We make handling equipment for glaziers and sell it through dealers. They are asking for a battery-powered, walk-behind vacuum lifter that lets one person set heavy panes inside finished buildings.

1. Carry a 380 kg pane held close to the machine, and 210 kg at full reach.
2. Set an upright pane with its middle 2.1 m above the floor.
3. Pick up a pane lying flat on trestles 750 mm high and bring it upright. Turn it through a full circle in its own plane, and swing it 90° to either side so that long panes can travel lengthwise.
4. Move the pane sideways by at least 80 mm in the opening without driving.
5. Pass empty through a clear doorway of 900 × 2,000 mm with the gripping head fitted.
6. Weigh no more than 600 kg, for customers' tail lifts and hoists.
7. Run on level indoor floors from a 24 V supply with a 700 W traction motor, at 5 km/h or more when empty.
8. Recharge from 230 V within 12 hours. Nothing may move while the mains lead is in (EN 1175).
9. Meet EN 13155. One leak or one failed vacuum source must not drop the rated pane. The vacuum warning must work if the control electronics fail, and release must not happen by accident.
10. Let the operator inspect the vacuum filters daily without tools, and let a dealer change any powered unit with hand tools.
11. We expect to sell 150 a year. Works cost should stay under €9,000 each, with no more than €15,000 of tooling.

---

## Balancing a pane with nothing under it

With the boom level and drawn in, the pane hangs 0.53 m ahead of the front axle: 380 × 0.53 = 201 kg m. Run out by 500 mm, it is 210 × 1.03 = 216 kg m. Ten counterweight plates of about 20.6 kg, centred 1.08 m behind the axle, give about 223 kg m. I estimate that the whole machine tips at 353 kg m, still to be tested. The overload limit is set at 230.

| Choice | Taken | Rejected, and why |
|---|---|---|
| Balance | Weights beside the steering head | Forward legs must reach past the pane, so a wall or trestle stops them |
| Reach | Boom that telescopes 500 mm | Fixed boom of full length: 380 × 1.03 = 391 kg m, past tipping |
| Lift | Two 12 kN electric actuators | One is too weak for the 17 kN needed |
| Side shift | Chassis slides on the front axle | A sliding mast needs a second guided frame |
| Turning the pane | By hand, with lock bolts | Two geared motors cost more, and a centred pane is balanced |

## Reaching 2.1 m and still passing a door

The boom pivots 1,060 mm above the floor and swings from 23° below level to 42° above. Fully raised and out, it puts the yoke's centre at 2.35 m. Lowered and drawn in, the machine stays below 1.5 m.

The inner boom is 80 × 80 × 5 tube and the outer 100 × 100 × 4. From the pane alone, at 380 kg with the boom 14° up and run out 0.15 m, the worst that the load limits allow:

- Inner boom at the mouth: 3.73 kN × 0.86 m / 32.9 cm³ = 98 MPa.
- Outer boom at the lift pins, if it took all the bending: 3.73 kN × 1.35 m / 45.3 cm³ = 111 MPa.

S355 yields at 355 MPa. The tubes slide on acetal pads, with shims to take up tube tolerance.

## Force for each movement

| Axis | Needed | Available |
|---|---|---|
| Lift | (3.73 kN × 1.69 m + about 1 kN m for boom and head) / 0.49 m = 15 kN; at the top, with the boom run out 0.15 m, (3.73 kN × 1.38 m + about 1 kN m) / 0.36 m = 17 kN | 2 × 12 kN |
| Telescope, at 42° | About 3 kN of weight and an estimated 6 kN of pad friction | 12 kN |
| Tilt, boom up, pane leaning 42° | (3.73 kN × 0.381 m × cos 42° + 0.08 kN m) / 0.076 m = 15 kN | 20 kN |
| Side shift | 917 kg × 9.81 × 0.2 friction = 1.8 kN | 4.5 kN |
| Travel | 917 kg × 9.81 × 0.02 × 0.125 m = 22 N m | 50 N m |

The head tilts through 150°. A rocker and a curved link carry the actuator's push round that arc, and the actuator lies between the head cheeks, behind the pane.

The axle is 45 mm 42CrMo4 in PTFE-lined bushes. At the 25 mm wheel journal, half the laden weight gives 4.50 kN × 39 mm / 1,534 mm³ = 114 MPa. Two 6205 bearings carry each wheel. The steering stem turns in two 32007 taper roller bearings.

## Turning glass by hand

The swivel has a 16 mm index plunger and the rotator a sprung 16 mm bolt. A pane gripped 100 mm off centre puts 373 N m on the rotator, which is about 5.1 kN on its bolt. The 40 mm spindle bends by 3.73 kN × 175 mm = 652 N m at its shoulder, or 105 MPa before the fillet's effect.

A pane carried alongside hangs to one side of the track. Two arms therefore swing out, with rollers just off the floor, and I allow 1.5 kN upright on a roller. Switches bar raising, extending, shifting or driving a load unless the swivel is straight or both arms are out.

## Holding on after a leak

Four 400 mm cups work in two circuits, each serving a diagonal pair. EN 13155 asks each circuit for twice the rated pane, down to the −70 kPa at which the warning starts. On an effective 380 mm, a cup then pulls 7.9 kN. One circuit holds 2 × 7.9 / 3.73 = 4.2 times the rated pane flat. Upright, at a friction of 0.5, it holds 2 × 7.9 × 0.5 / 3.73 = 2.1 times. With 300 mm cups, which pull 4.3 kN, it would hold only 1.2 times.

Each circuit has its own pump, check valve, filter, tank, switch and gauge. Tank switches run the pumps, and gauge contacts work the horn and lamp, without the controller. To release, one hand holds out a latch while the other pulls the knob.

## Making 150 a year without dies

| Pieces | Material | Process |
|---|---|---|
| Rails, mast, booms, yoke tubes | S355 | Sawn, drilled, welded |
| Lugs, cheeks, ears, rockers | S355 | Laser-cut, welded; pin holes reamed after welding |
| Hubs, head tube, axle and pivot bosses | S355 | Turned, welded, then bored |
| Counterweights | S235 | Flame-cut, drilled |
| Covers, boxes | DC01 | Laser-cut, folded or rolled |
| Pins | 42CrMo4 | Turned |
| Front axle | 42CrMo4 | Turned, milled, ground, hard-chromed |
| Wear pads | Acetal | Milled from sheet |
| Stabiliser rollers | Acetal | Turned |

Castings would need patterns that this volume repays slowly. Bearing seats carry stock through welding, so distortion is cut away. Chassis and boom are powder-coated; head and yoke are zinc-plated.

The actuators, drive wheel unit, tiller head, cups, pumps, valve, batteries and charger are bought.

## Leads and hoses across moving joints

Vacuum hoses climb inside the mast and enter the boom's tail. Steel pipes follow the boom, and coiled hoses take up the telescope's travel. Two conduits climb the mast's front to the boom actuators. The 12 mm drive cable passes through the stem's 14 mm bore, so steering only twists it.

## Building and servicing

1. Weld, machine and coat the frames, then press in the bushes.
2. Fit the axle, side-shift actuator, tanks, pumps and charger, then the drive unit and tiller.
3. Pin the stabilisers, slide the weights on one by one, and fit the gauge panel with its hoses and leads, then the control box.
4. Join the booms, stand the lift actuators, and pin the boom.
5. Add tilt linkage, yoke and cups.
6. Connect the other hoses and leads, then fit batteries, wheels and covers.

The nose lifts off after one toggle catch, which exposes the filters. Powered units are held by pins and screws. The mouth pads change with the inner boom in place; the tail pads need it drawn out.

## Check against the brief

| Need | Verdict |
|---|---|
| 1. 380 / 210 kg | Forces met: at most 17 of 24 kN to lift and, with friction in the linkage, 16.5 of 20 kN to tilt. Stresses met even at twice the load: 2 × 150 = 300 MPa in the tilt ears, of 355, and 2 × 280 = 560 MPa in the worst link or actuator pin, of about 750. Stability to be tested |
| 2. 2.1 m | Met: 2.35 m for panes up to 210 kg. At 380 kg the boom reaches only 2.02 m drawn in, so the cap by reach lets it run out 0.15 m at full height: 2.02 + 0.15 × sin 42° = 2.12 m. That leaves 20 mm for the sag of boom and tyres, still to be worked out; if they sink further, the cap must allow more run-out |
| 3. Flat pick-up, turning | Met for flat panes up to about 1.7 m deep at 380 kg, or 2.4 m at 210 kg; deeper ones meet the lift actuators. At 380 kg the flat pane's middle is at most 0.14 + 0.15 = 0.29 m ahead of the front axle, so the trestles must stand either side of the nose. Run out that far, the pane must be drawn in as it comes upright, since 380 × 0.68 = 258 kg m is past the overload limit. Cup faces reach from 0.5 to 1.0 m; ±180° and ±90°. Missed for swinging a heavy pane aside safely: the swivel can be unlocked with the arms folded |
| 4. 80 mm sideways | Met: 100 mm |
| 5. Doorway | Met with the cups slid inward: 810 mm wide at their innermost setting, with the bar upright; under 1.5 m high |
| 6. 600 kg | Met: 537 kg |
| 7. 24 V, 700 W, 5 km/h | Met: 125 rpm on a 250 mm wheel is 5.9 km/h |
| 8. Charging | 62 Ah / 8 A = 7.8 h plus the final taper, to be tested; the charger's contact drops the contactor that feeds every powered movement. It can't detect a lead without mains voltage, so the mains inlet has a switch that the plug opens, in series with that contact |
| 9. EN 13155 | Separate warning and two-action release provided. One circuit holds the upright pane 2.1 times by calculation, where twice is asked. Twice takes a friction of 3.73 / 7.9 = 0.47; if the cups show less on glass, they must be larger. Holding and conformity to be tested |
| 10. Service | Met, though the machine must be raised about 0.3 m to change the drive unit; the boom must be level or higher for the nose to lift off |
| 11. Cost | Not costed, so neither €9,000 each nor €15,000 of tooling is shown; both must be worked out from suppliers' prices before release. Hand turning, standard tube, cut plate and bought actuators serve it |

Trade-offs, with the last two points still open:

- The cups must be slid inward for the doorway: at their outermost setting they stand 970 mm wide.
- Continuous traction has about 220 N spare when laden, a slope of only 2.5%.
- Side shift has no position sensor, so the load limits assume its worst position.
- With a heavy pane alongside, the machine may lean by an estimated 1° onto a roller. With the arms folded it could tip. Travel stops if either folds, but nothing yet keeps the operator from unlocking a loaded swivel before both are out. The solenoid described below must prevent that.
- The controller's software, which enforces the load limits and the interlocks of swivel and arms, is still to be written before release. It also caps the load by reach, at 380 kg up to 0.15 m of run-out and then evenly down to 210 kg at 0.5 m, since the 230 kg m limit alone would let 380 kg run fully out with the boom above about 36°.

## Not yet fit to carry glass

The model that follows still lacks a solenoid to hold the loaded swivel's plunger in until both arms are out. Its place beside the plunger, clear of the rotator's lock as that passes, its lead across the tilt and the swivel, and what it does without current must be worked out before release.

design.py (build123d, millimetres) builds the pieces and their assembly, and ends with product, the parts list, where each made piece names the folder of its shop programs. Part 1 of 5:

FILE: design.py
"""X forward, y to the left, z up; the origin is on the floor under the front axle. Boom sizes are (u, v): along the boom and
above it, from its pivot, with the telescope out. Head sizes are from the tilt pin, with the pane upright."""
from functools import cache
from math import acos, atan2, cos, degrees, dist, hypot, radians, sin, tan

from build123d import *


LOW = (Align.CENTER, Align.CENTER, Align.MIN)
CUT = Mode.SUBTRACT
X, Y, Z = Vector(1, 0, 0), Vector(0, 1, 0), Vector(0, 0, 1)
FLIP = Rot(180, 0, 0)
SIDES = (-1, 1)  # right, left
CLEAR = {3: 3.4, 4: 4.5, 5: 5.5, 6: 6.6, 8: 9, 10: 11, 12: 13.5}  # ISO 273 clearance holes
PLAY, END_PLAY = 0.1, 1  # off every pin and journal, and along it in a welded fork
PRESS, SEAT = 0.05, 0.02  # on every wrapped bush, and in the seats of rolling bearings
SEAT_STOCK = 0.5  # a side, left in every seat that is reamed or bored after welding
LEAD_IN, GROMMET, HOSE_PORT, PANEL_HOLE = 0.5, 16, 22, 22.5
CLINCH = {4: (5.4, 7.9), 5: (6.4, 8.7)}  # hole and body of a self-clinching nut
RIVET_NUT = {6: (9, 14)}  # hole and length of a rivet nut, for walls thinner than their screws
SENSOR_D, SENSOR_L, SENSOR_GAP, SENSOR_NUT = 8, 30, 1.5, (13, 4)  # inductive switches M8x1, IEC 60947-5-2


def polar(r, angle, about=(0, 0)):
    return about[0] + r * cos(radians(angle)), about[1] + r * sin(radians(angle))


def meet(a, ra, b, rb):
    """The point ra from a and rb from b, left of the line from a to b."""
    span = dist(a, b)
    return polar(ra, degrees(atan2(b[1] - a[1], b[0] - a[0]) + acos((ra**2 + span**2 - rb**2) / (2 * ra * span))), a)


# ---- Front axle and side shift
TYRE_R, TYRE_W, RIM_R, HALF_TRACK, HUB_HALF = 172, 88, 108, 265, 39
BEARING_BORE, BEARING_OD, BEARING_W, WHEEL_WASHER_T = 25, 52, 15, 8  # 6205
AXLE_D, AXLE_BODY, AXLE_SHOULDER_D, AXLE_END, AXLE_THREAD = 45, 216, 32, HALF_TRACK + HUB_HALF - 1, 16
AXLE_BOSS_D, AXLE_BOSS_L, AXLE_BUSH, WIPER, AXLE_PLAY = 70, 60, (50, 45), (55, 7), 0.15
SHIFT, SHIFT_Z, SHIFT_ANCHOR_Y, SHIFT_SHUT, SHIFT_EYE = 100, 280, -147, 240, 20
SHIFT_ARM_T, SHIFT_ARM_W, AXLE_FLAT, SHIFT_BOLTS = 12, 70, 16, (-22, 22)
FIT_BOLT_D, FIT_BOLT_L, FIT_SHANK, FIT_SEAT, FIT_TAP = 11, 38, 20.5, 10, 32  # DIN 609 M10, and the depths of its reamed and tapped hole in the axle
SHIFT_PIN, SHIFT_FORK_BAR, SHIFT_FORK_FOOT = (12, 30), (25, 40), (-28, -14)
SHIFT_FORK_L = SHIFT_PIN[1] - 0.2  # the pin's shoulder seats before its head does
SHIFT_ROD_Y = SHIFT_ANCHOR_Y + SHIFT_SHUT + SHIFT / 2

# ---- Chassis
RAIL_W, RAIL_H, RAIL_WALL, RAIL_OUT, RAIL_Z, RAIL_FRONT = 50, 100, 4, 150, 135, -58
RAIL_TOP, RAIL_LOW, RAIL_Y, RAIL_IN = RAIL_Z + RAIL_H / 2, RAIL_Z - RAIL_H / 2, RAIL_OUT - RAIL_W / 2, RAIL_OUT - RAIL_W
CROSS, REAR_PLATE_T, FRONT_PLATE_T, HORN_T = 60, 6, 10, 12
HORN_OUT, HORN_TOP = RAIL_OUT + HORN_T, TYRE_R + 52
DECK_T, DECK_X, DECK_SCREWS, DECK_SLOT = 2, (-836, -572), (-790, -600), (-778, 0, 72, 80)
SHELF_T, SHELF_REAR, SHELF_SLOTS = 4, -488, ((-214, 0, 20, 90), (-100, 0, 50, 100))
FLOOR_T, FLOOR_SCREWS = 3, (-760, -440, -110)
BEARER, BEARER_WALL, BEARER_X = 20, 2, (-365, -258)
BUMPER_X, BUMPER_Z, BUMPER_T, BUMPER_H, KEEPER_T = 66, 96, 8, 30, 6
DECK_SLOT_R, SHELF_SLOT_R = 12, 8

# ---- Battery box and nose
CASE_X, CASE_HALF, CASE_H, CASE_T, CASE_R = (-412, -203), 251, 214, 2, 2.5
CASE_Z, CASE_MID, CASE_W = RAIL_TOP + SHELF_T + BEARER, sum(CASE_X) / 2, CASE_X[1] - CASE_X[0]
GAP_X = CASE_X[1] - 12.5  # the cables drop between the batteries and the front wall
LID_T, LID_DROP, LID_GAP, LUG = 1.5, 16, 2, (14, 14, 4)
VENT, VENTS = (56, 6), [(side * y, z) for side in SIDES for y in (60, 130) for z in (14, CASE_H - 24)]  # 13 cm2 in and out for the charging gas
BATTERY, BATTERY_X, BATTERY_GAP, POST_X, POST_Y, POST_H = (175, 242, 190), -312, 10, 55, 92, 18  # EN 50342-2 size L2, its M6 terminals sunk flush with the top
NOSE_T, NOSE_TOP, NOSE_FRONT, NOSE_LOW, NOSE_R, NOSE_REAR = 2, 405, 78, 80, 178, -198
NOSE_IN = HORN_OUT + END_PLAY
NOSE_PEGS, NOSE_PEG_D, NOSE_PEG_L = ((-150, 205), (55, 108)), 8, 18  # one high and one low, so that the nose can't rock about its catch
CATCH_Y, CATCH_SCREWS, CATCH_DRAW, CATCH_SWING = 135, (122, 136), 5, 30
GUARD_R, GUARD_SWEEP, GUARD_TIP, GUARD_W = 194, 60, 95, 115

# ---- Mast, steering head and counterweights
PIVOT, MAST_LEAN, MAST_D, MAST_W, MAST_WALL, MAST_TOP, MAST_CAP_T = (-1161, 1060), 15, 160, 90, 5, 45, 4
PIVOT_D, PIVOT_BOSS_D, PIVOT_BOSS_L, PIVOT_BUSH = 30, 50, 95, (34, 24, 42, 2)
LAMP_S, GAUGE_S, HORN_S, PLUG_S, MAST_PORT_S, FOOT_PORT_S = -130, -205, -262, -325, -420, -946
CAP_PORT_A, PLUG_THREAD = 12, 24
GAUGE_Y, HOSE_Y = 22, 16
GAUGE_PANEL_S, GAUGE_PANEL_W, GAUGE_PANEL_T, GAUGE_PANEL_SCREWS = (-302, -106), 70, 4, [(s, side * 26) for s in (-293, -115) for side in SIDES]
GAUGE_WINDOW, NUT_WINDOW, GAUGE_LEAD, LEAD_GROMMET = 64, 25, (GAUGE_S - 13, 14), 8  # the fittings and nuts behind the panel stand in these windows
GAUGE_D, GAUGE_NECK, GAUGE_H, GAUGE_STUB, GAUGE_NUT, GAUGE_UNION_L, GAUGE_TICKS = 40, 6, 28, 16, (14, 4), 26, 11
SUPPLY_Y, SENSE_Y, SENSE_HOSE = HOSE_Y - 4, HOSE_Y + 5, 6  # the two hoses of a circuit share each grommet
STEER_X, HEAD_TUBE_D, HEAD_TUBE_Z, CARRIER_T = -1210, 90, (332, 535), 20
TAPER_BORE, TAPER_OD, TAPER_W, TAPER_SEAT, HEAD_TUBE_BORE = 35, 62, 18, 16, 55  # 32007
STEM_FLANGE_D, STEM_FLANGE_T, STEM_BOLTS_R, STEM_SPIGOT, STEM_SHOULDER, STEM_TOP_D, STOP_R, STOP_D = 140, 15, 56, 38, 44, 30, 55, 16
STEM_BORE, STEM_FLARE = 14, 1.5  # the drive's cable runs up the steering axis
WEIGHT_T, WEIGHTS, WEIGHT_STUDS, HAND_SLOT = 30, 5, ((-1168, 452), (-1032, 450)), (-1100, 498, 162, 39)
WEIGHT = [(-1320, 538, 14), (-968, 538, 20), (-874, 232, 20), (-882, 197, 14), (-1042, 197, 18), (-1090, 365, 28), (-1320, 365, 18)]
WEIGHT_IN = MAST_W / 2 + CARRIER_T
WEIGHT_PEG_D, WEIGHT_PEG_DEPTH, WEIGHT_HOLE, WEIGHT_WASHER = 24, 36, 25, (13.5, 44, 4)
WEIGHT_PEG_L = CARRIER_T + WEIGHTS * WEIGHT_T - 6  # it ends inside the last plate, so that the washer clamps the stack

# ---- Drive unit and tiller
DRIVE_R, DRIVE_W, DRIVE_TOP, DRIVE_SHOULDER, DRIVE_CASE_Y, DRIVE_CASE_W = 125, 80, 305, 285, (-46, -120), 144
HOOP_X, HOOP_Y, HOOP_Z, HOOP_H, HOOP_T, HANGER_Y, HANGER_W, HANGER_SCREW = 135, (-74, 90), 55, 25, 4, -62, 20, 60
TILLER_Z, TILLER_DEPTH, TILLER_GAP, TILLER_T, STRIP_T, TILLER_BLOCK = 602, 62, 44, 4, 3, 62
TILLER_KNEE_X, TILLER_KNEE_R, TILLER_RISE, TILLER_BOW_R, TILLER_SWEEP, TILLER_TIP = -1270, 110, 10, 330, 62, 45
TILLER_BOW = (TILLER_KNEE_X - TILLER_KNEE_R - TILLER_BOW_R, TILLER_Z + TILLER_KNEE_R + TILLER_RISE)
TILLER_END = polar(TILLER_TIP, 90 + TILLER_SWEEP, polar(TILLER_BOW_R, TILLER_SWEEP, TILLER_BOW))
TILLER_LEAD_X, NECK_SCREW, THROTTLE = -1256, 15, (-218, 12)
HANDLE_ROWS = [(-22, 54, -22, 34), (-70, 70, -24, 44), (-130, 84, -24, 54), (-190, 88, -22, 54), (-240, 88, -18, 48), (-272, 84, -10, 42)]  # x, width, bottom, top

# ---- Stabilisers
STAB_AT, STAB_DROOP, STAB_TUBE, STAB_L, STAB_HEEL, STAB_PIN = (-258, 187, 119), 11, 40, 394, 20, 16  # swung out, the roller hangs 6 mm off the floor
STAB_SLEEVE_D, STAB_FORK, STAB_LUG_T, STAB_LUG_R, STAB_END_T, ROLLER_D, ROLLER_W = 26, (-23, 27), 10, 50, 12, 64, 30
STAB_GAP, STAB_LOW, STAB_TOP = STAB_FORK[1] - STAB_FORK[0], STAB_FORK[0] - STAB_LUG_T, STAB_FORK[1] + STAB_LUG_T
STAB_STOP_D, STAB_STOP_L, STAB_SENSOR = 8, 28, (28, 12)
STAB_STOP = (23, (STAB_TUBE + STAB_STOP_D) / 2)

# ---- Actuators: a common motor housing, tube section and rod
EYE_D, EYE_W, ROD_D, BARREL, BARREL_FROM, CAP_L, MOTOR_W, MOTOR_BACK, MOTOR_TOP, PISTON = 16, 24, 30, 52, 105, 12, 74, 100, 262, 20
LIFT_FOOT, LIFT_Y, LIFT_LUG_T, LIFT_SHUT, LIFT_STROKE, LIFT_CAP = (-530, 255), 92, 10, 788, 520, 745
LOAD_PIN_HEAD, LOAD_PIN_KEY = (24, 14), 26  # the lift's foot pins measure its force; a screw this far below each keeps it from turning
TELESCOPE_STROKE, TELESCOPE_CAP, TELESCOPE_FOOT_D = 500, 766, 20
TILT_SHUT, TILT_STROKE, TILT_CAP = 504.5, 340, 484

# ---- Boom
BOOM_ANGLE, BOOM_V, OUTER, OUTER_WALL, INNER, INNER_WALL = 40, 162, 100, 4, 80, 5
BOOM_TOP, BOOM_LOW = BOOM_V + OUTER / 2, BOOM_V - OUTER / 2
BOOM_TAIL, TAIL_CAP_T, MOUTH, MOUTH_SLANT, COLLAR_L, COLLAR_T, INNER_TAIL, INNER_NOSE = -104, 3, 976, 32, 65, 6, 452, 1600
PAD, PAD_PITCH, PAD_SINK, PEG_HOLE, SHIM_T, TAIL_PAD_U = (44, 56, 5), 32, 12.8, 6.2, 0.8, 474
SEAM_GROOVE = (16, 2.5)  # in the tail pads, over the outer tube's weld bead; at the mouth the bead is dressed flush
CHEEK_T, CHEEK_R, LIFT_PIN, SADDLE_W, SADDLE_T, SADDLE_R, WEB_T, LIFT_BOSS_D = 8, 78, (472, 169), 56, 8, 10, 5, 32
LIFT_OUT = LIFT_Y + EYE_W / 2 + 0.5 + LIFT_LUG_T
LIFT_IN = LIFT_Y - EYE_W / 2 - 0.5
TELESCOPE_FOOT, TELESCOPE_PIN, STRAP_U, STRAP_W, FORK_T = (126, 68), (1448, 68), 800, 28, 8
EYE_U, PIPE_POST_U, PIPE_V, PIPE_Y, PIPE_D, PIPE_U = 352, (48, 800), 240, 22, 10, (10, 840)
VALVE_U, VALVE_W, VALVE_SCREWS, VALVE_BASE_T, VALVE_H, HOSE_U, VALVE_THROW = (-96, -26), 72, (-44, 28), 8, 34, -78, 15
SENSE_PORT, VALVE_WELL, HAND_HOLE = (-58, 10), (-68, 52), (-10, 50)  # the valve's fittings hang through the well into the boom, behind the tail cap's hand hole
ROD_COLLAR, RELEASE_ROD_D, RELEASE_ROD_L, RELEASE_THREAD, RELEASE_STUB, KNOB_D, SPOOL_OUT = (16, 20), 8, 42, 5, 9, 20, 4
LATCH_PIN, LATCH_THREAD, LATCH_THROW, LATCH_Y, LATCH_LUG_T = 5, 10, 5, -10, 6
LATCH_U = VALVE_U[0] - SPOOL_OUT - ROD_COLLAR[1] - LATCH_PIN / 2 - 0.5
PENDANT = (136, 30)
HOLDER_AT, HOLDER_SLANT, HOLDER_L, HOLDER_W, HOLDER_SCREWS = (42, 58), 8, 140, 50, ((-52, -18), (52, -18))

# ---- Tilt linkage
HEAD_CHEEK_T, NOSE_BOSS_R, TILT_PIN, ROCKER_PIN, TILT_FOOT = 10, 48, (1808, 130), (1643, 150), (982, 334)
HEAD_PIN_D, LINK_PIN_D, HUB_D, HUB_L, HEAD_BUSH = 25, 20, 44, 76, (28, 20, 35, 1.5)
FORK_GAP, EAR_T, ROCKER_L, ROCKER_EYE, LINK_L, LINK_T, LINK_BOW, LINK_BUSH_D = 44, 10, 205, (253, 76), 209, 20, 28, 23
EAR_PIN, EAR_HOLE, BLOCK_Z, BLOCK_FRONT = (52, 110), (28, 114, 10), (-49, 17), 123
EAR_THROAT_X, EAR_THROAT_R, EAR_WELD_X = 77, 20, 84  # the index plate and its welds end ahead of the throat's radius

# ---- Swivel, rotator and yoke
SWIVEL_X, INDEX_T, INDEX_R, INDEX_HOLES_R, INDEX_PIN, PLUNGER_THREAD, CLEVIS_T, CLEVIS_W, SWIVEL_STOP = 92, 10, 89, 74, 16, 24, 12, 60, (8, 48)
INDEX_SLOT, PLUNGER_THROW = (INDEX_PIN + 1.5, INDEX_PIN + 0.3), 13  # slotted radially, so that the swivel's play doesn't jam the plunger
YOKE_Z, CLEVIS_GAP = BLOCK_Z[0] + HUB_L / 2, 80
SWIVEL_SENSOR_R = 52
DISC_X, DISC_T, DISC_D, SPINDLE_D, SPINDLE_THREAD, YOKE_HUB_D, YOKE_HUB_L, YOKE_BUSH = 192, 12, 160, 40, 24, 56, 58, (44, 24, 53, 2)
LOCK_D, LOCK_L, LOCK_THROW, LOCK_NOTCH, LOCK_KNOB_R, LOCK_STEM, LOCK_SPRING, LOCK_SEAT_D = 16, 60, 15, (16.3, 14), 105, 8, (14, 1.2, 32), 6
LOCK_TIP_R, GUIDE, GUIDE_R = DISC_D / 2 - LOCK_NOTCH[1] + 1, (25, 30), (DISC_D / 2 + 2, 170)
BAR_X, BAR, BAR_HALF, BAR_STOP, ARM, ARM_HALF, YOKE_WALL, SLEEVE_WALL, SLEEVE_L = 235, 50, 610, 25, 40, 340, 3, 4, 64
CUP_D, CUP_X, CUP_Y, CUP_Z, CUP_DEPTH, STEM_D, STEM_REAR, STEM_THREAD = 400, 381, 265, 347, 38, 25, 240, 16
SLEEVE_SLACK, KNOB_BOSS, DOG, DOG_HOLE, SPINDLE_HEAD = 1, (16, 14), (7, 5), 7.5, (64, 8)
SPINDLE_SHOULDER, END_FLOAT = (54, 14), 0.3  # it stands proud of the disc, so that only turned faces set the yoke's float
SPINDLE_FILLET, THRUST_T, SPINDLE_NOSE, KEEPER_WASHER, KEEPER_TAP = 3, 5, 37, (9, 36, 3), (8, 20)
STEM_COLLAR, CUP_RIBS, CUP_PLATE_R = (38, 8), 24, CUP_D / 2 - 26
CUP_SEAL, CUP_SEAL_SEAT = (16, 2), (21.4, 1.5)  # O-ring, squeezed by a quarter
ARM_X = BAR_X + BAR / 2 + SLEEVE_WALL + ARM / 2
ARM_Z = CUP_Z - STEM_D / 2 - SLEEVE_WALL - ARM / 2
BAR_HOLES, ARM_HOLES = [ARM_Z + 50 * k for k in range(-2, 5)], [side * (CUP_Y + 20 * k) for side in SIDES for k in range(-3, 2)]  # the clamp screws' dog points enter these
ARM_STOP = ARM_HALF - 17  # a screw here keeps a loosened cup on its arm
PORT, SMALL_PORT = 13.16, 9.73  # ISO 228 G1/4 and G1/8, 19 and 28 threads an inch
PORT_PITCH, SMALL_PORT_PITCH, HOSE, FITTING_H = 1.337, 0.907, 8, 22

# ---- Control box, measured from its centre: a forward from the mast, s up along it
BOX_A, BOX_S, BOX_W, BOX_T, BOX_AT = 172, 370, 98, 1.5, -501
BOX_LUGS = [(side, s) for side in SIDES for s in (-168, 0, 168)]
TOGGLE_AT = (8, 12)
BOX_FIXINGS, BOX_FIXING_Y = (-150, 150), -28
STOP_AT, SOCKET_AT, BUTTON_AT, GLANDS, CONDUITS, LIFT_LEADS = (-14, -22), (140, -16), (25, -16), ((-22, -16), (34, -16), (6, 24)), ((-66, -30), (-66, -4)), ((71, -22), (71, 22))
BOARD, BOARD_AT, BOARD_SCREWS, STANDOFF = (138, 200, 1.6), (0, 68), [(a, s) for a in (-64, 64) for s in (-95, 0, 95)] + [(0, -95), (0, 95)], 8
TERMINALS = {  # upright keyed plugs on the board
    "power": (-22, -92), "supply": (16, -90), "contactor": (32, -93), "traction": (44, -93), "right pump": (60, -50), "left pump": (60, -70),
    "right lift": (-60, -70), "left lift": (-60, -42), "shift": (-60, -14), "telescope": (-60, 14), "tilt": (-60, 42),
    "horn": (-44, 93), "lamp": (-31, 93), "stop": (-14, 93), "charger": (10, 93), "right gauge": (22, 93), "left gauge": (37, 93), "pendant": (63, 77),
    "tilt hall": (63, 57), "telescope hall": (63, 45), "right hall": (63, 33), "left hall": (63, 21), "start": (63, 10), "speed": (63, -10), "right switch": (63, -20), "left switch": (63, -30),
    "right load": (25, -34), "left load": (40, -34), "right stabiliser": (6, -33), "left stabiliser": (6, -16), "swivel": (41, 47)}
CELL_AT, CELL_SCREWS = (-12.5, 72), ((-12.29, 11.18), (-25.78, -11.17), (-39.26, 11.18))  # from the pins of an MPD BA9VPC holder, for a 9 V cell to IEC 6LR61
PLUG_PEGS = {"power": (10.73, -1.85), **dict.fromkeys(("supply", "right pump", "left pump", "right lift", "left lift", "shift", "telescope", "tilt"), (6.17, -3.18))}  # Molex Mini-Fit Sr and Mega-Fit
TRACTION_AT, TRACTION_SCREWS, CONTACTOR_AT, CONTACTOR_SCREWS = (0, -82), (-66, 66), (-44, -152), (-24, 24)
FUSE_AT, FUSE_SCREWS, FUSE_H, FUSE_PITCH = (44, -147), (-26, 26), 20, 12

# ---- Vacuum plant and charger
PUMP_AT, PUMP_SCREWS, PUMP_FOOT, PUMP_INLET = (-132, 108), (-52, 52), -22, (29, -28, 70)
CHECK_VALVE, FILTER = (16, 26), (26, 40)
TANK_X, TANK_L, TANK_D, TANK_Y, TANK_FEET = -285, 240, 70, 62, (-90, 90)
CHARGER_W, CHARGER_Z, CHARGER_LEAD_Z, CHARGER_SCREWS, ISOLATOR_AT, INLET_AT, EARTH_AT = 70, 335, 386, (-92, 92), (-452, 0), (-452, 62), (-420, 86)


# ---- Frames
def aim(at, z_dir, x_dir=None):
    return Plane(at, x_dir=x_dir, z_dir=z_dir).location


def upright(y, at=(0, 0), angle=0):
    """A plate drawn in side view, with its left face at y."""
    return Pos(at[0], y, at[1]) * Rot(90, 0, 0) * Rot(0, 0, angle)


def both(inner, t, at=(0, 0), angle=0):
    """A right and a left plate, their inner faces at -inner and inner."""
    return [upright(-inner, at, angle), upright(inner + t, at, angle)]


def across(x, z=0):
    """A plate drawn in front view, with its rear face at x."""
    return aim((x, 0, z), X, Y)


def sideways(at, y, way):
    return aim((at[0], y, at[1]), Y * way, X)


def up(place, z):
    return place * Pos(0, 0, z)


def spot(frame, *p):
    return (frame * Pos(*p)).position


def heading(frame, way):
    return spot(frame, *way) - frame.position


def side_view(frame, p):
    return spot(frame, p[0], 0, p[1]).X, spot(frame, p[0], 0, p[1]).Z


def bearing_of(a, b):
    return degrees(atan2(b[1] - a[1], b[0] - a[0]))


def strut(foot, eye, y=0, motor=1):
    """An actuator from its foot pin toward its rod pin; motor 1 puts the motor left of that line, -1 right."""
    along = Vector(eye[0] - foot[0], 0, eye[1] - foot[1])
    return aim((foot[0], y, foot[1]), along, Y.cross(along) * motor)


MAST = Pos(PIVOT[0], 0, PIVOT[1]) * Rot(0, -MAST_LEAN, 0)
BOOM = Pos(PIVOT[0], 0, PIVOT[1]) * Rot(0, -BOOM_ANGLE, 0)
HEAD = Pos(spot(BOOM, TILT_PIN[0], 0, TILT_PIN[1]))
YOKE = HEAD * Pos(0, 0, YOKE_Z)
STEER = Pos(STEER_X, 0, 0)
BOX = MAST * Pos(MAST_D / 2 + BOX_A / 2, 0, BOX_AT)
BOX_BACK = BOX * upright(BOX_W / 2 + BOX_T / 2)  # the left wall, from outside; z runs into the box
HANDLE = Pos(TILLER_END[0], 0, TILLER_END[1])
NECK = HANDLE * Rot(0, 90 - TILLER_SWEEP, 0)  # x runs back down the tiller
HOLDER = BOOM * Pos(HOLDER_AT[0], -OUTER / 2 - CHEEK_T, HOLDER_AT[1]) * Rot(0, -HOLDER_SLANT, 0)
STABS = [Pos(STAB_AT[0], side * STAB_AT[1], STAB_AT[2]) * Rot(-side * STAB_DROOP, 0, 0) * Rot(0, 0, side * 90) for side in SIDES]
WHEELS = [sideways((0, TYRE_R), side * HALF_TRACK, side) for side in SIDES]
ARMS = [YOKE * Rot(turn, 0, 0) * Pos(0, 0, ARM_Z) for turn in (0, 180)]
CUPS = [arm * Pos(0, side * CUP_Y, 0) for arm in ARMS for side in SIDES]

LIFT_EYE = side_view(BOOM, LIFT_PIN)
LINK_FRONT = polar(hypot(*EAR_PIN), bearing_of((0, 0), EAR_PIN) - BOOM_ANGLE, TILT_PIN)
LINK_REAR = meet(ROCKER_PIN, ROCKER_L, LINK_FRONT, LINK_L)
ROCKER_ANGLE = bearing_of(ROCKER_PIN, LINK_REAR)
TILT_EYE = polar(hypot(*ROCKER_EYE), ROCKER_ANGLE + bearing_of((0, 0), ROCKER_EYE), ROCKER_PIN)
LIFTS = [strut(LIFT_FOOT, LIFT_EYE, side * LIFT_Y) for side in SIDES]
TELESCOPE = BOOM * strut(TELESCOPE_FOOT, TELESCOPE_PIN, motor=-1)
TILTER = BOOM * strut(TILT_FOOT, TILT_EYE)
LIFT_L, TELESCOPE_L, TILT_L = dist(LIFT_FOOT, LIFT_EYE), dist(TELESCOPE_FOOT, TELESCOPE_PIN), dist(TILT_FOOT, TILT_EYE)
SHIFT_X = RAIL_FRONT + FRONT_PLATE_T + SHIFT_EYE / 2
SHIFTER = aim((SHIFT_X, SHIFT_ANCHOR_Y, SHIFT_Z), Y, -Z)


def on_mast(a, z):
    """Side-view place of the point a in front of the mast's centre line, at height z."""
    return PIVOT[0] + a / cos(radians(MAST_LEAN)) + (PIVOT[1] - z) * tan(radians(MAST_LEAN)), z


def mast_s(a, z):
    return (z - PIVOT[1] - a * sin(radians(MAST_LEAN))) / cos(radians(MAST_LEAN))


def pad_faces(u, half, slant=0):
    """Top, bottom, right and left face of a boom tube: z points outward, x along the boom."""
    rise = OUTER / 2 * tan(radians(slant))
    along = Vector(cos(radians(slant)), 0, sin(radians(slant)))
    return [aim((u - rise, 0, BOOM_V + half), Z, X), aim((u + rise, 0, BOOM_V - half), -Z, X), *(aim((u, side * half, BOOM_V), Y * side, along) for side in SIDES)]


def pad_screws(faces):
    return [face * Pos(0, side * PAD_PITCH / 2, 0) for face in faces for side in SIDES]


RAIL_REAR = on_mast(MAST_D / 2 + REAR_PLATE_T, RAIL_Z)[0]
COLLAR_U = MOUTH - COLLAR_L / 2


# ---- Sketch and feature helpers
def cornered(corners):
    """A face through corners (x, y) or (x, y, radius)."""
    points, runs = [Vector(c[0], c[1]) for c in corners], []
    for k, (corner, p) in enumerate(zip(corners, points)):
        a, b = (points[k - 1] - p).normalized(), (points[(k + 1) % len(points)] - p).normalized()
        r, half = corner[2] if len(corner) > 2 else 0, radians(a.get_angle(b)) / 2
        runs.append((p + a * (r / tan(half)), p + (a + b).normalized() * (r / sin(half) - r), p + b * (r / tan(half))) if r else (p,))
    return joined(runs)


def belted(wheels):
    """The face inside a belt laid anticlockwise round circles (x, y, radius); a negative radius is a hollow corner."""
    normals = [degrees(atan2(b[1] - a[1], b[0] - a[0]) - acos((a[2] - b[2]) / dist(a[:2], b[:2]))) for a, b in zip(wheels, wheels[1:] + wheels[:1])]
    runs = []
    for k, (x, y, r) in enumerate(wheels):
        turn = (normals[k] - normals[k - 1]) % 360 - 360 * (r < 0)
        runs.append([Vector(*polar(r, normals[k - 1] + turn * f, (x, y))) for f in ((0, 0.5, 1) if r else (0,))])
    return joined(runs)


def joined(runs):
    """A face from points and three-point arcs, with straight lines between them."""
    runs, edges = [[Vector(*p) for p in run] for run in runs], []
    for run, after in zip(runs, runs[1:] + runs[:1]):
        if len(run) == 3:
            edges.append(Edge.make_three_point_arc(*run))
        if (run[-1] - after[0]).length > 1e-5:
            edges.append(Edge.make_line(run[-1], after[0]))
    face = Face(Wire(edges))
    return face if face.normal_at().Z > 0 else -face


def band(start, angle, legs, left, right):
    """A strip beside a path, from left to right of it. Legs are lengths, or (radius, degrees) for a bend, positive to the left."""
    p, sides = start, ([[polar(left, angle + 90, start)]], [[polar(right, angle + 90, start)]])
    for leg in legs:
        if isinstance(leg, tuple):
            r = leg[0] if leg[1] > 0 else -leg[0]
            centre = polar(r, angle + 90, p)
            for runs, off in zip(sides, (left, right)):
                runs.append([polar(r - off, angle - 90 + leg[1] * f, centre) for f in (0, 0.5, 1)])
            angle += leg[1]
            p = polar(r, angle - 90, centre)
        else:
            p = polar(leg, angle, p)
    ends = [[polar(off, angle + 90, p)] for off in (left, right)]
    return joined([*sides[0], *ends, *(run[::-1] for run in sides[1][::-1])])


def holes(d, *places):
    with Locations(*places):
        Circle(d / 2, mode=CUT)


def drill(d, depth, *places):
    """Holes into the faces at places, whose z points out of the work."""
    with Locations(*places):
        Cylinder(d / 2, depth, align=(Align.CENTER, Align.CENTER, Align.MAX), mode=CUT)


def boss(d, height, *places):
    with Locations(*places):
        Cylinder(d / 2, height, align=LOW)


def block(x, y, z, r=0, mode=Mode.ADD):
    """A box between limits, its upright edges rounded."""
    face = cornered([(x[0], y[0], r), (x[1], y[0], r), (x[1], y[1], r), (x[0], y[1], r)])
    extrude(Pos(0, 0, z[0]) * face, z[1] - z[0], dir=Z, mode=mode)


def turn(profile, mode=Mode.ADD):
    """Revolves corners (r, z) or (r, z, radius) about z."""
    revolve(Plane.XZ * cornered(profile), Axis.Z, mode=mode)


def hexagon(af, z0, z1):
    extrude(Pos(0, 0, z0) * cornered([polar(af / 2 / cos(radians(30)), 60 * k) for k in range(6)]), z1 - z0, dir=Z)


def hollow_section(w, h, wall):
    """EN 10219 cold-formed hollow section: outside corners of twice the wall."""
    ring = lambda a, b, r: cornered([(-a / 2, -b / 2, r), (a / 2, -b / 2, r), (a / 2, b / 2, r), (-a / 2, b / 2, r)]).outer_wire()
    return Face(ring(w, h, 2 * wall), [ring(w - 2 * wall, h - 2 * wall, wall)])


def flat_bar(length, width, t, d=0, places=(), r=0):
    with BuildPart() as bar:
        with BuildSketch():
            RectangleRounded(length, width, r) if r else Rectangle(length, width)
            if d:
                holes(d, *places)
        extrude(amount=t)
    return bar.part


def sleeve(bore, d, length, stock=0, mouth=LEAD_IN):
    """stock is left in the bore, a side, for a later cut; mouth is the bore's chamfer."""
    r, c = bore / 2, LEAD_IN
    with BuildPart() as tube:
        turn([(r - stock, mouth + stock), (r + mouth, 0), (d / 2 - c, 0), (d / 2, c), (d / 2, length - c), (d / 2 - c, length), (r + mouth, length), (r - stock, length - mouth - stock)])
    return tube.part


def bush_seat(bush, d, length, stock):
    """For two ISO 3547-1 flanged bushes: each mouth is chamfered past the bend under the flange, so that the flange lies flat."""
    return sleeve(bush[0], d, length, stock, bush[3] + 0.2)


def flanged_bush(bore, d, length, flange_d, flange_t):
    """ISO 3547-1, as pressed in. The flange, bent on a radius of one wall, lies on z = 0 and the shank points to -z."""
    r, c = (d + PRESS) / 2, LEAD_IN
    with BuildPart() as bush:
        turn([(bore / 2, -length), (r - c, -length), (r, c - length), (r, 0, flange_t), (flange_d / 2, 0), (flange_d / 2, flange_t), (bore / 2, flange_t, 2 * flange_t)])
    return bush.part


PIN_HEAD, PIN_THREAD = 5, {16: 8, 20: 8, 25: 10, 30: 10}


def headed_pin(d, grip):
    """The head lies on z = 0; a screw and washer go on the tapped end."""
    r, m = (d - PLAY) / 2, PIN_THREAD[d]
    with BuildPart() as pin:
        turn([(0, -grip), (r - 1, -grip), (r, 1 - grip), (r, 0), (d / 2 + 4, 0), (d / 2 + 4, PIN_HEAD - 1), (d / 2 + 3, PIN_HEAD), (0, PIN_HEAD)])
        drill(m, 2.5 * m, aim((0, 0, -grip), -Z))
    return pin.part


def tray(length, width, height, t, r):
    """A sheet with four folded walls, open at the corners for welding; its outside is length x width, from z = 0."""
    with BuildPart() as pan:
        for span, reach, angle in ((length, width, 0), (width, length, 90)):
            leg = height - r - t
            section = band((-span / 2, height), -90, [leg, (r + t, 90), span - 2 * (r + t), (r + t, 90), leg], t, 0)
            extrude(Rot(0, 0, angle) * (Plane.XZ * section), reach / 2 - r - t, both=True)
    return pan.part


# ---- Chassis weldment
def make_rail():
    with BuildPart() as rail:
        extrude(Plane.YZ.offset(RAIL_REAR - RAIL_H) * hollow_section(RAIL_W, RAIL_H, RAIL_WALL), RAIL_FRONT - RAIL_REAR + RAIL_H)
        split(bisect_by=Plane((RAIL_REAR, 0, 0), z_dir=heading(MAST, X)))
        drill(RIVET_NUT[6][0], RAIL_WALL, *(Pos(x, 0, RAIL_H / 2) for x in DECK_SCREWS), *(aim((x, 0, -RAIL_H / 2), -Z) for x in FLOOR_SCREWS))
    return rail.part


def make_cross_tube():
    with BuildPart() as tube:
        extrude(hollow_section(CROSS, CROSS, RAIL_WALL), 2 * RAIL_IN)
    return tube.part


REAR_PLATE_S, REAR_PLATE_H = mast_s(MAST_D / 2, RAIL_LOW), 104


def make_rear_plate():
    with BuildPart() as plate:
        with BuildSketch():
            with Locations((0, REAR_PLATE_S)):
                Rectangle(2 * RAIL_OUT, REAR_PLATE_H, align=(Align.CENTER, Align.MIN))
            holes(HOSE_PORT, *((side * HOSE_Y, FOOT_PORT_S) for side in SIDES))
        extrude(amount=REAR_PLATE_T)
    return plate.part


def make_front_plate():  # closes the rails and anchors the side-shift actuator
    y = SHIFT_ANCHOR_Y
    with BuildPart() as plate:
        with BuildSketch():
            add(cornered([(-RAIL_OUT, RAIL_LOW), (RAIL_OUT, RAIL_LOW), (RAIL_OUT, RAIL_TOP), (42, RAIL_TOP), (42, TYRE_R - 16, 8), (-42, TYRE_R - 16, 8), (-42, RAIL_TOP),
                          (y + 70, RAIL_TOP, 10), (y + 17, SHIFT_Z - 30, 10), (y + 17, SHIFT_Z + 14, 12), (y - 13, SHIFT_Z + 14, 12), (y - 13, SHIFT_Z - 35, 10), (-RAIL_OUT, SHIFT_Z - 50, 10)]))
            holes(10, (y, SHIFT_Z))
        extrude(amount=FRONT_PLATE_T)
    return plate.part


def make_axle_horn():
    with BuildPart() as horn:
        with BuildSketch():
            add(cornered([(NOSE_REAR + 9, RAIL_LOW + 8, 6), (NOSE_FRONT - 2, RAIL_LOW + 8, 3), (NOSE_FRONT - 2, HORN_TOP, 10), (NOSE_REAR + 9, HORN_TOP, 10)]))
            holes(AXLE_BOSS_D + 0.3, (0, TYRE_R))
            holes(NOSE_PEG_D, *NOSE_PEGS)
        extrude(amount=HORN_T)
    return horn.part


WIPER_SEAT = (AXLE_BOSS_L - AXLE_BUSH[1]) / 2


def make_axle_boss(stock=0):  # a wiper at each end keeps the bush in and the grit out
    r, seat, bore, c = AXLE_BOSS_D / 2, WIPER[0] / 2, AXLE_BUSH[0] / 2, LEAD_IN
    half = [(bore - stock, WIPER_SEAT + c + stock), (bore + c, WIPER_SEAT), (seat, WIPER_SEAT), (seat, c), (seat + c, 0), (r - c, 0), (r, c)]
    with BuildPart() as tube:
        turn(half + [(x, AXLE_BOSS_L - z) for x, z in half[::-1]])
    return tube.part


def make_bumper_bar():
    return flat_bar(2 * RAIL_OUT, BUMPER_H, BUMPER_T)


LOOP_X, LOOP_Z = (NOSE_FRONT + NOSE_T + 4, NOSE_FRONT + NOSE_T + 8), NOSE_LOW - 17


def make_catch_keeper():
    front, tip, neck = BUMPER_X + BUMPER_T, LOOP_X[1] + 6, NOSE_LOW - 6
    with BuildPart() as keeper:
        with BuildSketch():
            add(cornered([(BUMPER_X, BUMPER_Z), (BUMPER_X, LOOP_Z, 6), (LOOP_X[1] + 1, LOOP_Z), (LOOP_X[1] + 1, LOOP_Z - 3), (tip, LOOP_Z - 3, 2), (tip, neck, 4), (front, neck, 2), (front, BUMPER_Z)]))
        extrude(amount=KEEPER_T)
    return keeper.part


def make_lift_lug():
    drop = RAIL_TOP - LIFT_FOOT[1]
    with BuildPart() as lug:
        with BuildSketch():
            add(belted([(-CROSS / 2 - 6, drop, 0), (CROSS / 2 + 6, drop, 0), (0, 0, 20)]))
            holes(EYE_D, (0, 0))
            holes(5, (0, -LOAD_PIN_KEY))
        extrude(amount=LIFT_LUG_T)
    return lug.part


def make_shelf():  # carries the battery box and the pumps
    with BuildPart() as shelf:
        with BuildSketch():
            add(cornered([(SHELF_REAR, -RAIL_OUT + 14, 5), (RAIL_FRONT - 4, -RAIL_OUT + 14, 5), (RAIL_FRONT - 4, RAIL_OUT - 14, 5), (SHELF_REAR, RAIL_OUT - 14, 5)]))
            for x, y, length, width in SHELF_SLOTS:
                with Locations((x, y)):
                    RectangleRounded(length, width, SHELF_SLOT_R, mode=CUT)
            holes(PANEL_HOLE, ISOLATOR_AT, INLET_AT)
            holes(4, EARTH_AT, *((PUMP_AT[0] + x, side * (PUMP_AT[1] + PUMP_FOOT)) for x in PUMP_SCREWS for side in SIDES))
        extrude(amount=SHELF_T)
    return shelf.part


def make_bearer():
    with BuildPart() as bearer:
        extrude(Plane.XZ * hollow_section(BEARER, BEARER, BEARER_WALL), RAIL_OUT - 24, both=True)
        drill(RIVET_NUT[6][0], BEARER_WALL, Pos(0, 0, BEARER / 2))
    return bearer.part


def make_deck_cover():
    with BuildPart() as deck:
        with BuildSketch():
            with Locations((sum(DECK_X) / 2, 0)):
                RectangleRounded(DECK_X[1] - DECK_X[0], 2 * RAIL_OUT - 16, 5)
            with Locations(DECK_SLOT[:2]):
                RectangleRounded(*DECK_SLOT[2:], DECK_SLOT_R, mode=CUT)
            holes(CLEAR[6], *((x, side * RAIL_Y) for x in DECK_SCREWS for side in SIDES))
        extrude(amount=DECK_T)
    return deck.part


TANK_SCREWS = [(TANK_X + x, side * (TANK_Y - TANK_D / 2 - 7)) for side in SIDES for x in TANK_FEET]


def make_floor_plate():
    heel, half, neck = on_mast(-MAST_D / 2, RAIL_LOW)[0], RAIL_OUT - 8, on_mast(MAST_D / 2, RAIL_LOW)[0]
    right = [(heel, -MAST_W / 2, 8), (neck, -MAST_W / 2, 5), (neck, -half, 5), (RAIL_FRONT, -half, 5)]
    with BuildPart() as floor:
        with BuildSketch():
            add(cornered(right + [(x, -y, r) for x, y, r in right[::-1]]))
            holes(CLEAR[6], *((x, side * RAIL_Y) for x in FLOOR_SCREWS for side in SIDES))
            holes(CLEAR[5], *TANK_SCREWS)
            holes(12, *((TANK_X + TANK_L / 2 + 31, side * (TANK_Y + 8)) for side in SIDES))  # to set the vacuum switches
        extrude(amount=FLOOR_T)
    return floor.part


def mast_rear(s, y=0):
    return aim((-MAST_D / 2, y, s), -X, Z)


def mast_front(s, y=0):
    return aim((MAST_D / 2, y, s), X, Z)


def make_mast():
    foot = mast_s(0, RAIL_LOW)
    with BuildPart() as mast:
        extrude(Pos(0, 0, foot - MAST_D) * hollow_section(MAST_D, MAST_W, MAST_WALL), MAST_TOP - foot + MAST_D)
        split(bisect_by=Plane((0, 0, foot), z_dir=(sin(radians(MAST_LEAN)), 0, cos(radians(MAST_LEAN)))))
        drill(PIVOT_BOSS_D, MAST_W, sideways((0, 0), MAST_W / 2, 1))
        drill(HOSE_PORT, MAST_WALL, *(mast_front(FOOT_PORT_S, side * HOSE_Y) for side in SIDES))
        drill(GROMMET, MAST_WALL, mast_front(MAST_PORT_S))
        drill(5, MAST_WALL, *(mast_front(BOX_AT + s, BOX_FIXING_Y) for s in BOX_FIXINGS))
        drill(GAUGE_WINDOW, MAST_D / 2, mast_rear(GAUGE_S))
        drill(NUT_WINDOW, MAST_WALL, mast_rear(LAMP_S), mast_rear(HORN_S))
        drill(5, MAST_WALL, *(mast_rear(*p) for p in GAUGE_PANEL_SCREWS))
        drill(PLUG_THREAD, MAST_WALL, mast_rear(PLUG_S))
    return mast.part


def make_gauge_panel():  # gauges, lamp and horn are piped and wired with the panel in hand, on the slack of their hoses and leads
    with BuildPart() as panel:
        with BuildSketch():
            with Locations((sum(GAUGE_PANEL_S) / 2, 0)):
                RectangleRounded(GAUGE_PANEL_S[1] - GAUGE_PANEL_S[0], GAUGE_PANEL_W, 5)
            holes(10, *((GAUGE_S, side * GAUGE_Y) for side in SIDES))
            holes(LEAD_GROMMET, *((GAUGE_LEAD[0], side * GAUGE_LEAD[1]) for side in SIDES))
            holes(12.5, (LAMP_S, 0), (HORN_S, 0))
            holes(CLEAR[5], *GAUGE_PANEL_SCREWS)
        extrude(amount=GAUGE_PANEL_T)
    return panel.part


def make_mast_cap():
    return flat_bar(MAST_D - 4, MAST_W - 4, MAST_CAP_T, HOSE_PORT, [(CAP_PORT_A, side * HOSE_Y) for side in SIDES], r=8)


def make_pivot_boss(stock=0):
    return bush_seat(PIVOT_BUSH, PIVOT_BOSS_D - 0.1, PIVOT_BOSS_L, stock)


def make_weight_carrier():  # the step in its lower edge stops the steering
    stop, low, top = STEER_X + STOP_D / 2, HEAD_TUBE_Z[0] + 1, HEAD_TUBE_Z[1] - 5
    with BuildPart() as carrier:
        with BuildSketch():
            add(cornered([(STEER_X - 40, low + 20, 10), (stop, low + 20, 2), (stop, low, 2), (*on_mast(30, low), 10), (*on_mast(30, top), 10), (STEER_X - 40, top, 10)]))
            holes(WEIGHT_PEG_D + 0.3, *WEIGHT_STUDS)
        extrude(amount=CARRIER_T)
    return carrier.part


def make_weight_peg():  # welded in from behind the carrier; the plates hang on two of them, and slide on and off one by one
    r = WEIGHT_PEG_D / 2
    with BuildPart() as peg:
        turn([(0, 0), (r - 4, 0), (r, 4), (r, WEIGHT_PEG_L - 2), (r - 2, WEIGHT_PEG_L), (0, WEIGHT_PEG_L)])
        drill(12, WEIGHT_PEG_DEPTH, Pos(0, 0, WEIGHT_PEG_L))
    return peg.part


def make_head_tube(stock=0):
    length, seat, r, c = HEAD_TUBE_Z[1] - HEAD_TUBE_Z[0], (TAPER_OD - SEAT) / 2 - stock, HEAD_TUBE_D / 2, 1
    with BuildPart() as tube:
        turn([(seat + stock + c, 0), (r - c, 0), (r, c), (r, length - c), (r - c, length), (seat + stock + c, length), (seat, length - c - stock), (seat, length - TAPER_SEAT), (HEAD_TUBE_BORE / 2, length - TAPER_SEAT),
              (HEAD_TUBE_BORE / 2, TAPER_SEAT), (seat, TAPER_SEAT), (seat, c + stock)])
    return tube.part


def make_counterweight():
    with BuildPart() as weight:
        with BuildSketch():
            add(cornered(WEIGHT))
            with Locations(HAND_SLOT[:2]):
                SlotOverall(*HAND_SLOT[2:], mode=CUT)
            holes(WEIGHT_HOLE, *WEIGHT_STUDS)
        extrude(amount=WEIGHT_T)
    return weight.part


# ---- Battery box and nose
def make_battery_box():
    bend, leg = CASE_R + CASE_T, CASE_H - CASE_R - CASE_T
    with BuildPart() as box:
        extrude(Plane.YZ * band((-CASE_HALF, CASE_H), -90, [leg, (bend, 90), 2 * (CASE_HALF - bend), (bend, 90), leg], CASE_T, 0), CASE_W / 2 - CASE_T, both=True)
        drill(CLEAR[6], CASE_T, *(Pos(x - CASE_MID, 0, CASE_T) for x in BEARER_X))
        drill(GROMMET, CASE_T, *(Pos(GAP_X - CASE_MID, side * 30, CASE_T) for side in SIDES))
    return box.part


def battery_box_wall(charger):
    with BuildPart() as wall:
        with BuildSketch():
            add(cornered([(-CASE_HALF, 0, CASE_R + CASE_T), (CASE_HALF, 0, CASE_R + CASE_T), (CASE_HALF, CASE_H), (-CASE_HALF, CASE_H)]))
            if charger:
                holes(CLINCH[5][0], *((y, CHARGER_Z - CASE_Z) for y in CHARGER_SCREWS))
                holes(GROMMET, (0, CHARGER_LEAD_Z - CASE_Z))
            else:
                with Locations(*VENTS):
                    SlotOverall(*VENT, mode=CUT)
        extrude(amount=CASE_T)
    return wall.part


def make_battery_box_front():
    return battery_box_wall(True)


def make_battery_box_back():
    return battery_box_wall(False)


LID_SCREW_X = CASE_T + LUG[0] / 2 - CASE_W / 2


def make_battery_lid():
    over = 2 * (LID_GAP + LID_T)
    with BuildPart() as lid:
        add(tray(CASE_W + over, 2 * CASE_HALF + over, LID_DROP, LID_T, LID_T))
        drill(CLEAR[4], LID_T, Pos(LID_SCREW_X, 0, LID_T))
    return lid.part


def make_lid_lug():
    return flat_bar(*LUG, 4, [(0, 0)])


def make_battery_clamp():
    return flat_bar(150, 40, 4, CLEAR[6], [(x - sum(BEARER_X) / 2, 0) for x in BEARER_X], r=5)

def make_nose_cover():
    legs = [NOSE_FRONT - NOSE_R - NOSE_REAR, (NOSE_R, -90), NOSE_TOP - NOSE_R - NOSE_LOW]
    with BuildPart() as cover:
        extrude(Plane.XZ * band((NOSE_REAR, NOSE_TOP), 0, legs, NOSE_T, 0), NOSE_IN + NOSE_T, both=True)
        drill(CLINCH[4][0], NOSE_T, *(aim((NOSE_FRONT + NOSE_T, CATCH_Y, z), X) for z in CATCH_SCREWS))
    return cover.part


def make_nose_side():  # its slots drop over the pegs, the axle and the side-shift rod, so that the nose lifts off with the wheels on
    axle, rod, r = AXLE_D / 2 + 2, (SHIFT_X - 34, SHIFT_X + 30), NOSE_PEG_D / 2 + 0.2
    rear, front = ([(x - r - 3, NOSE_LOW), (x - r, NOSE_LOW + 8), (x - r, z + r - 0.2, r), (x + r, z + r - 0.2, r), (x + r, NOSE_LOW + 8), (x + r + 3, NOSE_LOW)] for x, z in NOSE_PEGS)
    window = [(rod[0], NOSE_LOW, 5), (rod[0], SHIFT_Z + 20, 10), (rod[1], SHIFT_Z + 20, 10), (rod[1], TYRE_R + axle, 5), (axle, TYRE_R + axle, axle), (axle, NOSE_LOW, 5)]
    with BuildPart() as wall:
        with BuildSketch():
            add(cornered([(NOSE_REAR, NOSE_LOW, 5), *rear, *window, *front, (NOSE_FRONT, NOSE_LOW), (NOSE_FRONT, NOSE_TOP, NOSE_R), (NOSE_REAR, NOSE_TOP)]))
        extrude(amount=NOSE_T)
    return wall.part


def make_mudguard():
    with BuildPart() as guard:
        extrude(band((GUARD_TIP, GUARD_R), 180, [GUARD_TIP, (GUARD_R, GUARD_SWEEP), 12], 0, -NOSE_T), GUARD_W)
    return guard.part


# ---- Front axle
def make_axle():
    inner, body, seat, bolt = HALF_TRACK - HUB_HALF, (AXLE_D - AXLE_PLAY) / 2, BEARING_BORE / 2, AXLE_THREAD / 2
    half = [(body, AXLE_BODY - 1), (body - 1, AXLE_BODY), (AXLE_SHOULDER_D / 2, AXLE_BODY), (AXLE_SHOULDER_D / 2, inner), (seat, inner), (seat, AXLE_END - 1), (seat - 1, AXLE_END), (bolt, AXLE_END),
            (bolt, AXLE_END - 5 * bolt), (0, AXLE_END - 5 * bolt)]
    with BuildPart() as axle:
        turn(half + [(r, -z) for r, z in half[::-1]])
        block((-AXLE_D, -AXLE_FLAT), (-AXLE_D, AXLE_D), (-SHIFT_ARM_W / 2 - 0.2, SHIFT_ARM_W / 2 + 0.2), mode=CUT)
        for d, depth in ((FIT_BOLT_D, FIT_SEAT), (10, FIT_TAP)):
            drill(d, depth, *(aim((-AXLE_FLAT, 0, z), -X) for z in SHIFT_BOLTS))
    return axle.part


def make_shift_arm():  # two fit bolts keep it from rocking on the axle's flat as the push reverses
    half, y = SHIFT_ARM_W / 2, SHIFT_ROD_Y
    with BuildPart() as arm:
        with BuildSketch():
            add(cornered([(-half, TYRE_R - 18, 4), (half, TYRE_R - 18, 4), (half, HORN_TOP + 2, 12), (y + 18, HORN_TOP + 2, 20), (y + 18, SHIFT_Z + 14, 12), (y - 16, SHIFT_Z + 14, 12),
                          (y - 16, SHIFT_Z - 24, 12), (-half, SHIFT_Z - 24, 20)]))
            holes(FIT_BOLT_D, *((z, TYRE_R) for z in SHIFT_BOLTS))
            holes(10, (y, SHIFT_Z))
        extrude(amount=SHIFT_ARM_T)
    return arm.part


def make_shift_fork():  # welded by its foot under the rod's eye; its cheek bears the outer end of the pin
    (width, height), (low, top) = SHIFT_FORK_BAR, SHIFT_FORK_FOOT
    with BuildPart() as fork:
        block((low, low + height), (-width / 2, width / 2), (0, SHIFT_FORK_L))
        block((top, height), (-width, width), (0, SHIFT_EYE), mode=CUT)
        drill(SHIFT_PIN[0], SHIFT_FORK_L - SHIFT_EYE, Pos(0, 0, SHIFT_FORK_L))
    return fork.part


def make_anchor_fork():  # the same fork, on the front plate
    return make_shift_fork()


def make_wheel_washer():
    return ring(AXLE_THREAD + 1, AXLE_SHOULDER_D + 1, WHEEL_WASHER_T)


def make_bearing_spacer():
    return sleeve(BEARING_BORE + 0.5, AXLE_SHOULDER_D, 2 * (HUB_HALF - BEARING_W))


# ---- Steering and tiller
STEM_SEAT = HEAD_TUBE_Z[0] + TAPER_SEAT - TAPER_W
STEM_NUT = HEAD_TUBE_Z[1] - TAPER_SEAT + TAPER_W + 4
STEM_BOLTS = [polar(STEM_BOLTS_R, 45 + 90 * k) for k in range(4)]
TILLER_LOW, TILLER_BOLT_HOLE = TILLER_Z - TILLER_DEPTH / 2, 8.2
STEM_TOP = TILLER_LOW + TILLER_DEPTH - 2


def stem_blank():
    flange, seat, top, end, spigot = DRIVE_TOP + STEM_FLANGE_T, TAPER_BORE / 2, (STEM_TOP_D - PLAY) / 2, STEM_TOP, STEM_SPIGOT / 2
    with BuildPart() as stem:
        turn([(0, flange - 10), (spigot - 1, flange - 10), (spigot, flange - 9), (spigot, flange), (STEM_SHOULDER / 2, flange), (STEM_SHOULDER / 2, STEM_SEAT),
              (seat + SEAT / 2, STEM_SEAT), (seat + SEAT / 2, STEM_SEAT + TAPER_W), (seat, STEM_SEAT + TAPER_W + 2), (seat, TILLER_LOW - LEAD_IN), (seat - LEAD_IN, TILLER_LOW), (top, TILLER_LOW), (top, end - 1), (top - 1, end), (0, end)])
    return stem.part


def make_steering_stem():
    with BuildPart() as stem:
        add(stem_blank())
        turn([(0, DRIVE_TOP), (STEM_BORE / 2, DRIVE_TOP), (STEM_BORE / 2, STEM_TOP - STEM_FLARE), (STEM_BORE / 2 + STEM_FLARE, STEM_TOP), (0, STEM_TOP)], mode=CUT)
        drill(8, STEM_TOP_D, sideways((0, TILLER_Z), STEM_TOP_D / 2, 1))
    return stem.part


def make_stem_flange():
    with BuildPart() as flange:
        with BuildSketch():
            Circle(STEM_FLANGE_D / 2)
            holes(STEM_SPIGOT + 0.3, (0, 0))
            holes(CLEAR[10], *STEM_BOLTS)
            holes(STOP_D, (-STOP_R, 0))
        extrude(amount=STEM_FLANGE_T)
    return flange.part


def make_dust_cap():
    return ring(TAPER_BORE + 0.5, 76, 4)


def make_tiller_block():
    with BuildPart() as hub:
        Box(TILLER_BLOCK, TILLER_GAP, TILLER_DEPTH)
        drill(STEM_TOP_D, TILLER_DEPTH, Pos(0, 0, TILLER_DEPTH / 2))
        drill(TILLER_BOLT_HOLE, TILLER_GAP, sideways((0, 0), -TILLER_GAP / 2, -1))
    return hub.part


def tiller_band(x, left, right):
    return band((x, TILLER_Z), 180, [x - TILLER_KNEE_X, (TILLER_KNEE_R, -90), TILLER_RISE, (TILLER_BOW_R, TILLER_SWEEP), TILLER_TIP], left, right)


def make_tiller_side():
    with BuildPart() as side:
        with BuildSketch():
            add(tiller_band(STEER_X + TILLER_BLOCK / 2, TILLER_DEPTH / 2, -TILLER_DEPTH / 2))
            holes(20, side_view(NECK, (44, -8)))
            holes(CLEAR[8], (STEER_X, TILLER_Z))
        extrude(amount=TILLER_T)
    return side.part


def make_tiller_top():
    with BuildPart() as strip:
        extrude(tiller_band(STEER_X - TILLER_BLOCK / 2, STRIP_T - TILLER_DEPTH / 2, -TILLER_DEPTH / 2), TILLER_GAP)
        drill(GROMMET, STRIP_T, aim((TILLER_LEAD_X, TILLER_Z + TILLER_DEPTH / 2, TILLER_GAP / 2), Y))
    return strip.part


NECK_SCREWS = [NECK * aim((NECK_SCREW, side * 11, -TILLER_DEPTH / 2), -Z) for side in SIDES]


def make_tiller_belly():
    with BuildPart() as strip:
        extrude(tiller_band(STEER_X - TILLER_BLOCK / 2, TILLER_DEPTH / 2, TILLER_DEPTH / 2 - STRIP_T), TILLER_GAP)
        drill(CLEAR[6], STRIP_T, *(upright(TILLER_GAP / 2).inverse() * place for place in NECK_SCREWS))
    return strip.part


def make_wheel_hoop():
    r, leg = 8, HOOP_Y[1] - HOOP_Y[0] - 8
    with BuildPart() as hoop:
        extrude(band((HOOP_X, HOOP_Y[0]), 90, [leg, (r, 90), 2 * (HOOP_X - r), (r, 90), leg], 0, -HOOP_T), HOOP_H)
        drill(CLEAR[6], HOOP_T, *(aim((side * (HOOP_X + HOOP_T), HANGER_Y, HOOP_H / 2), X * side) for side in SIDES))
    return hoop.part
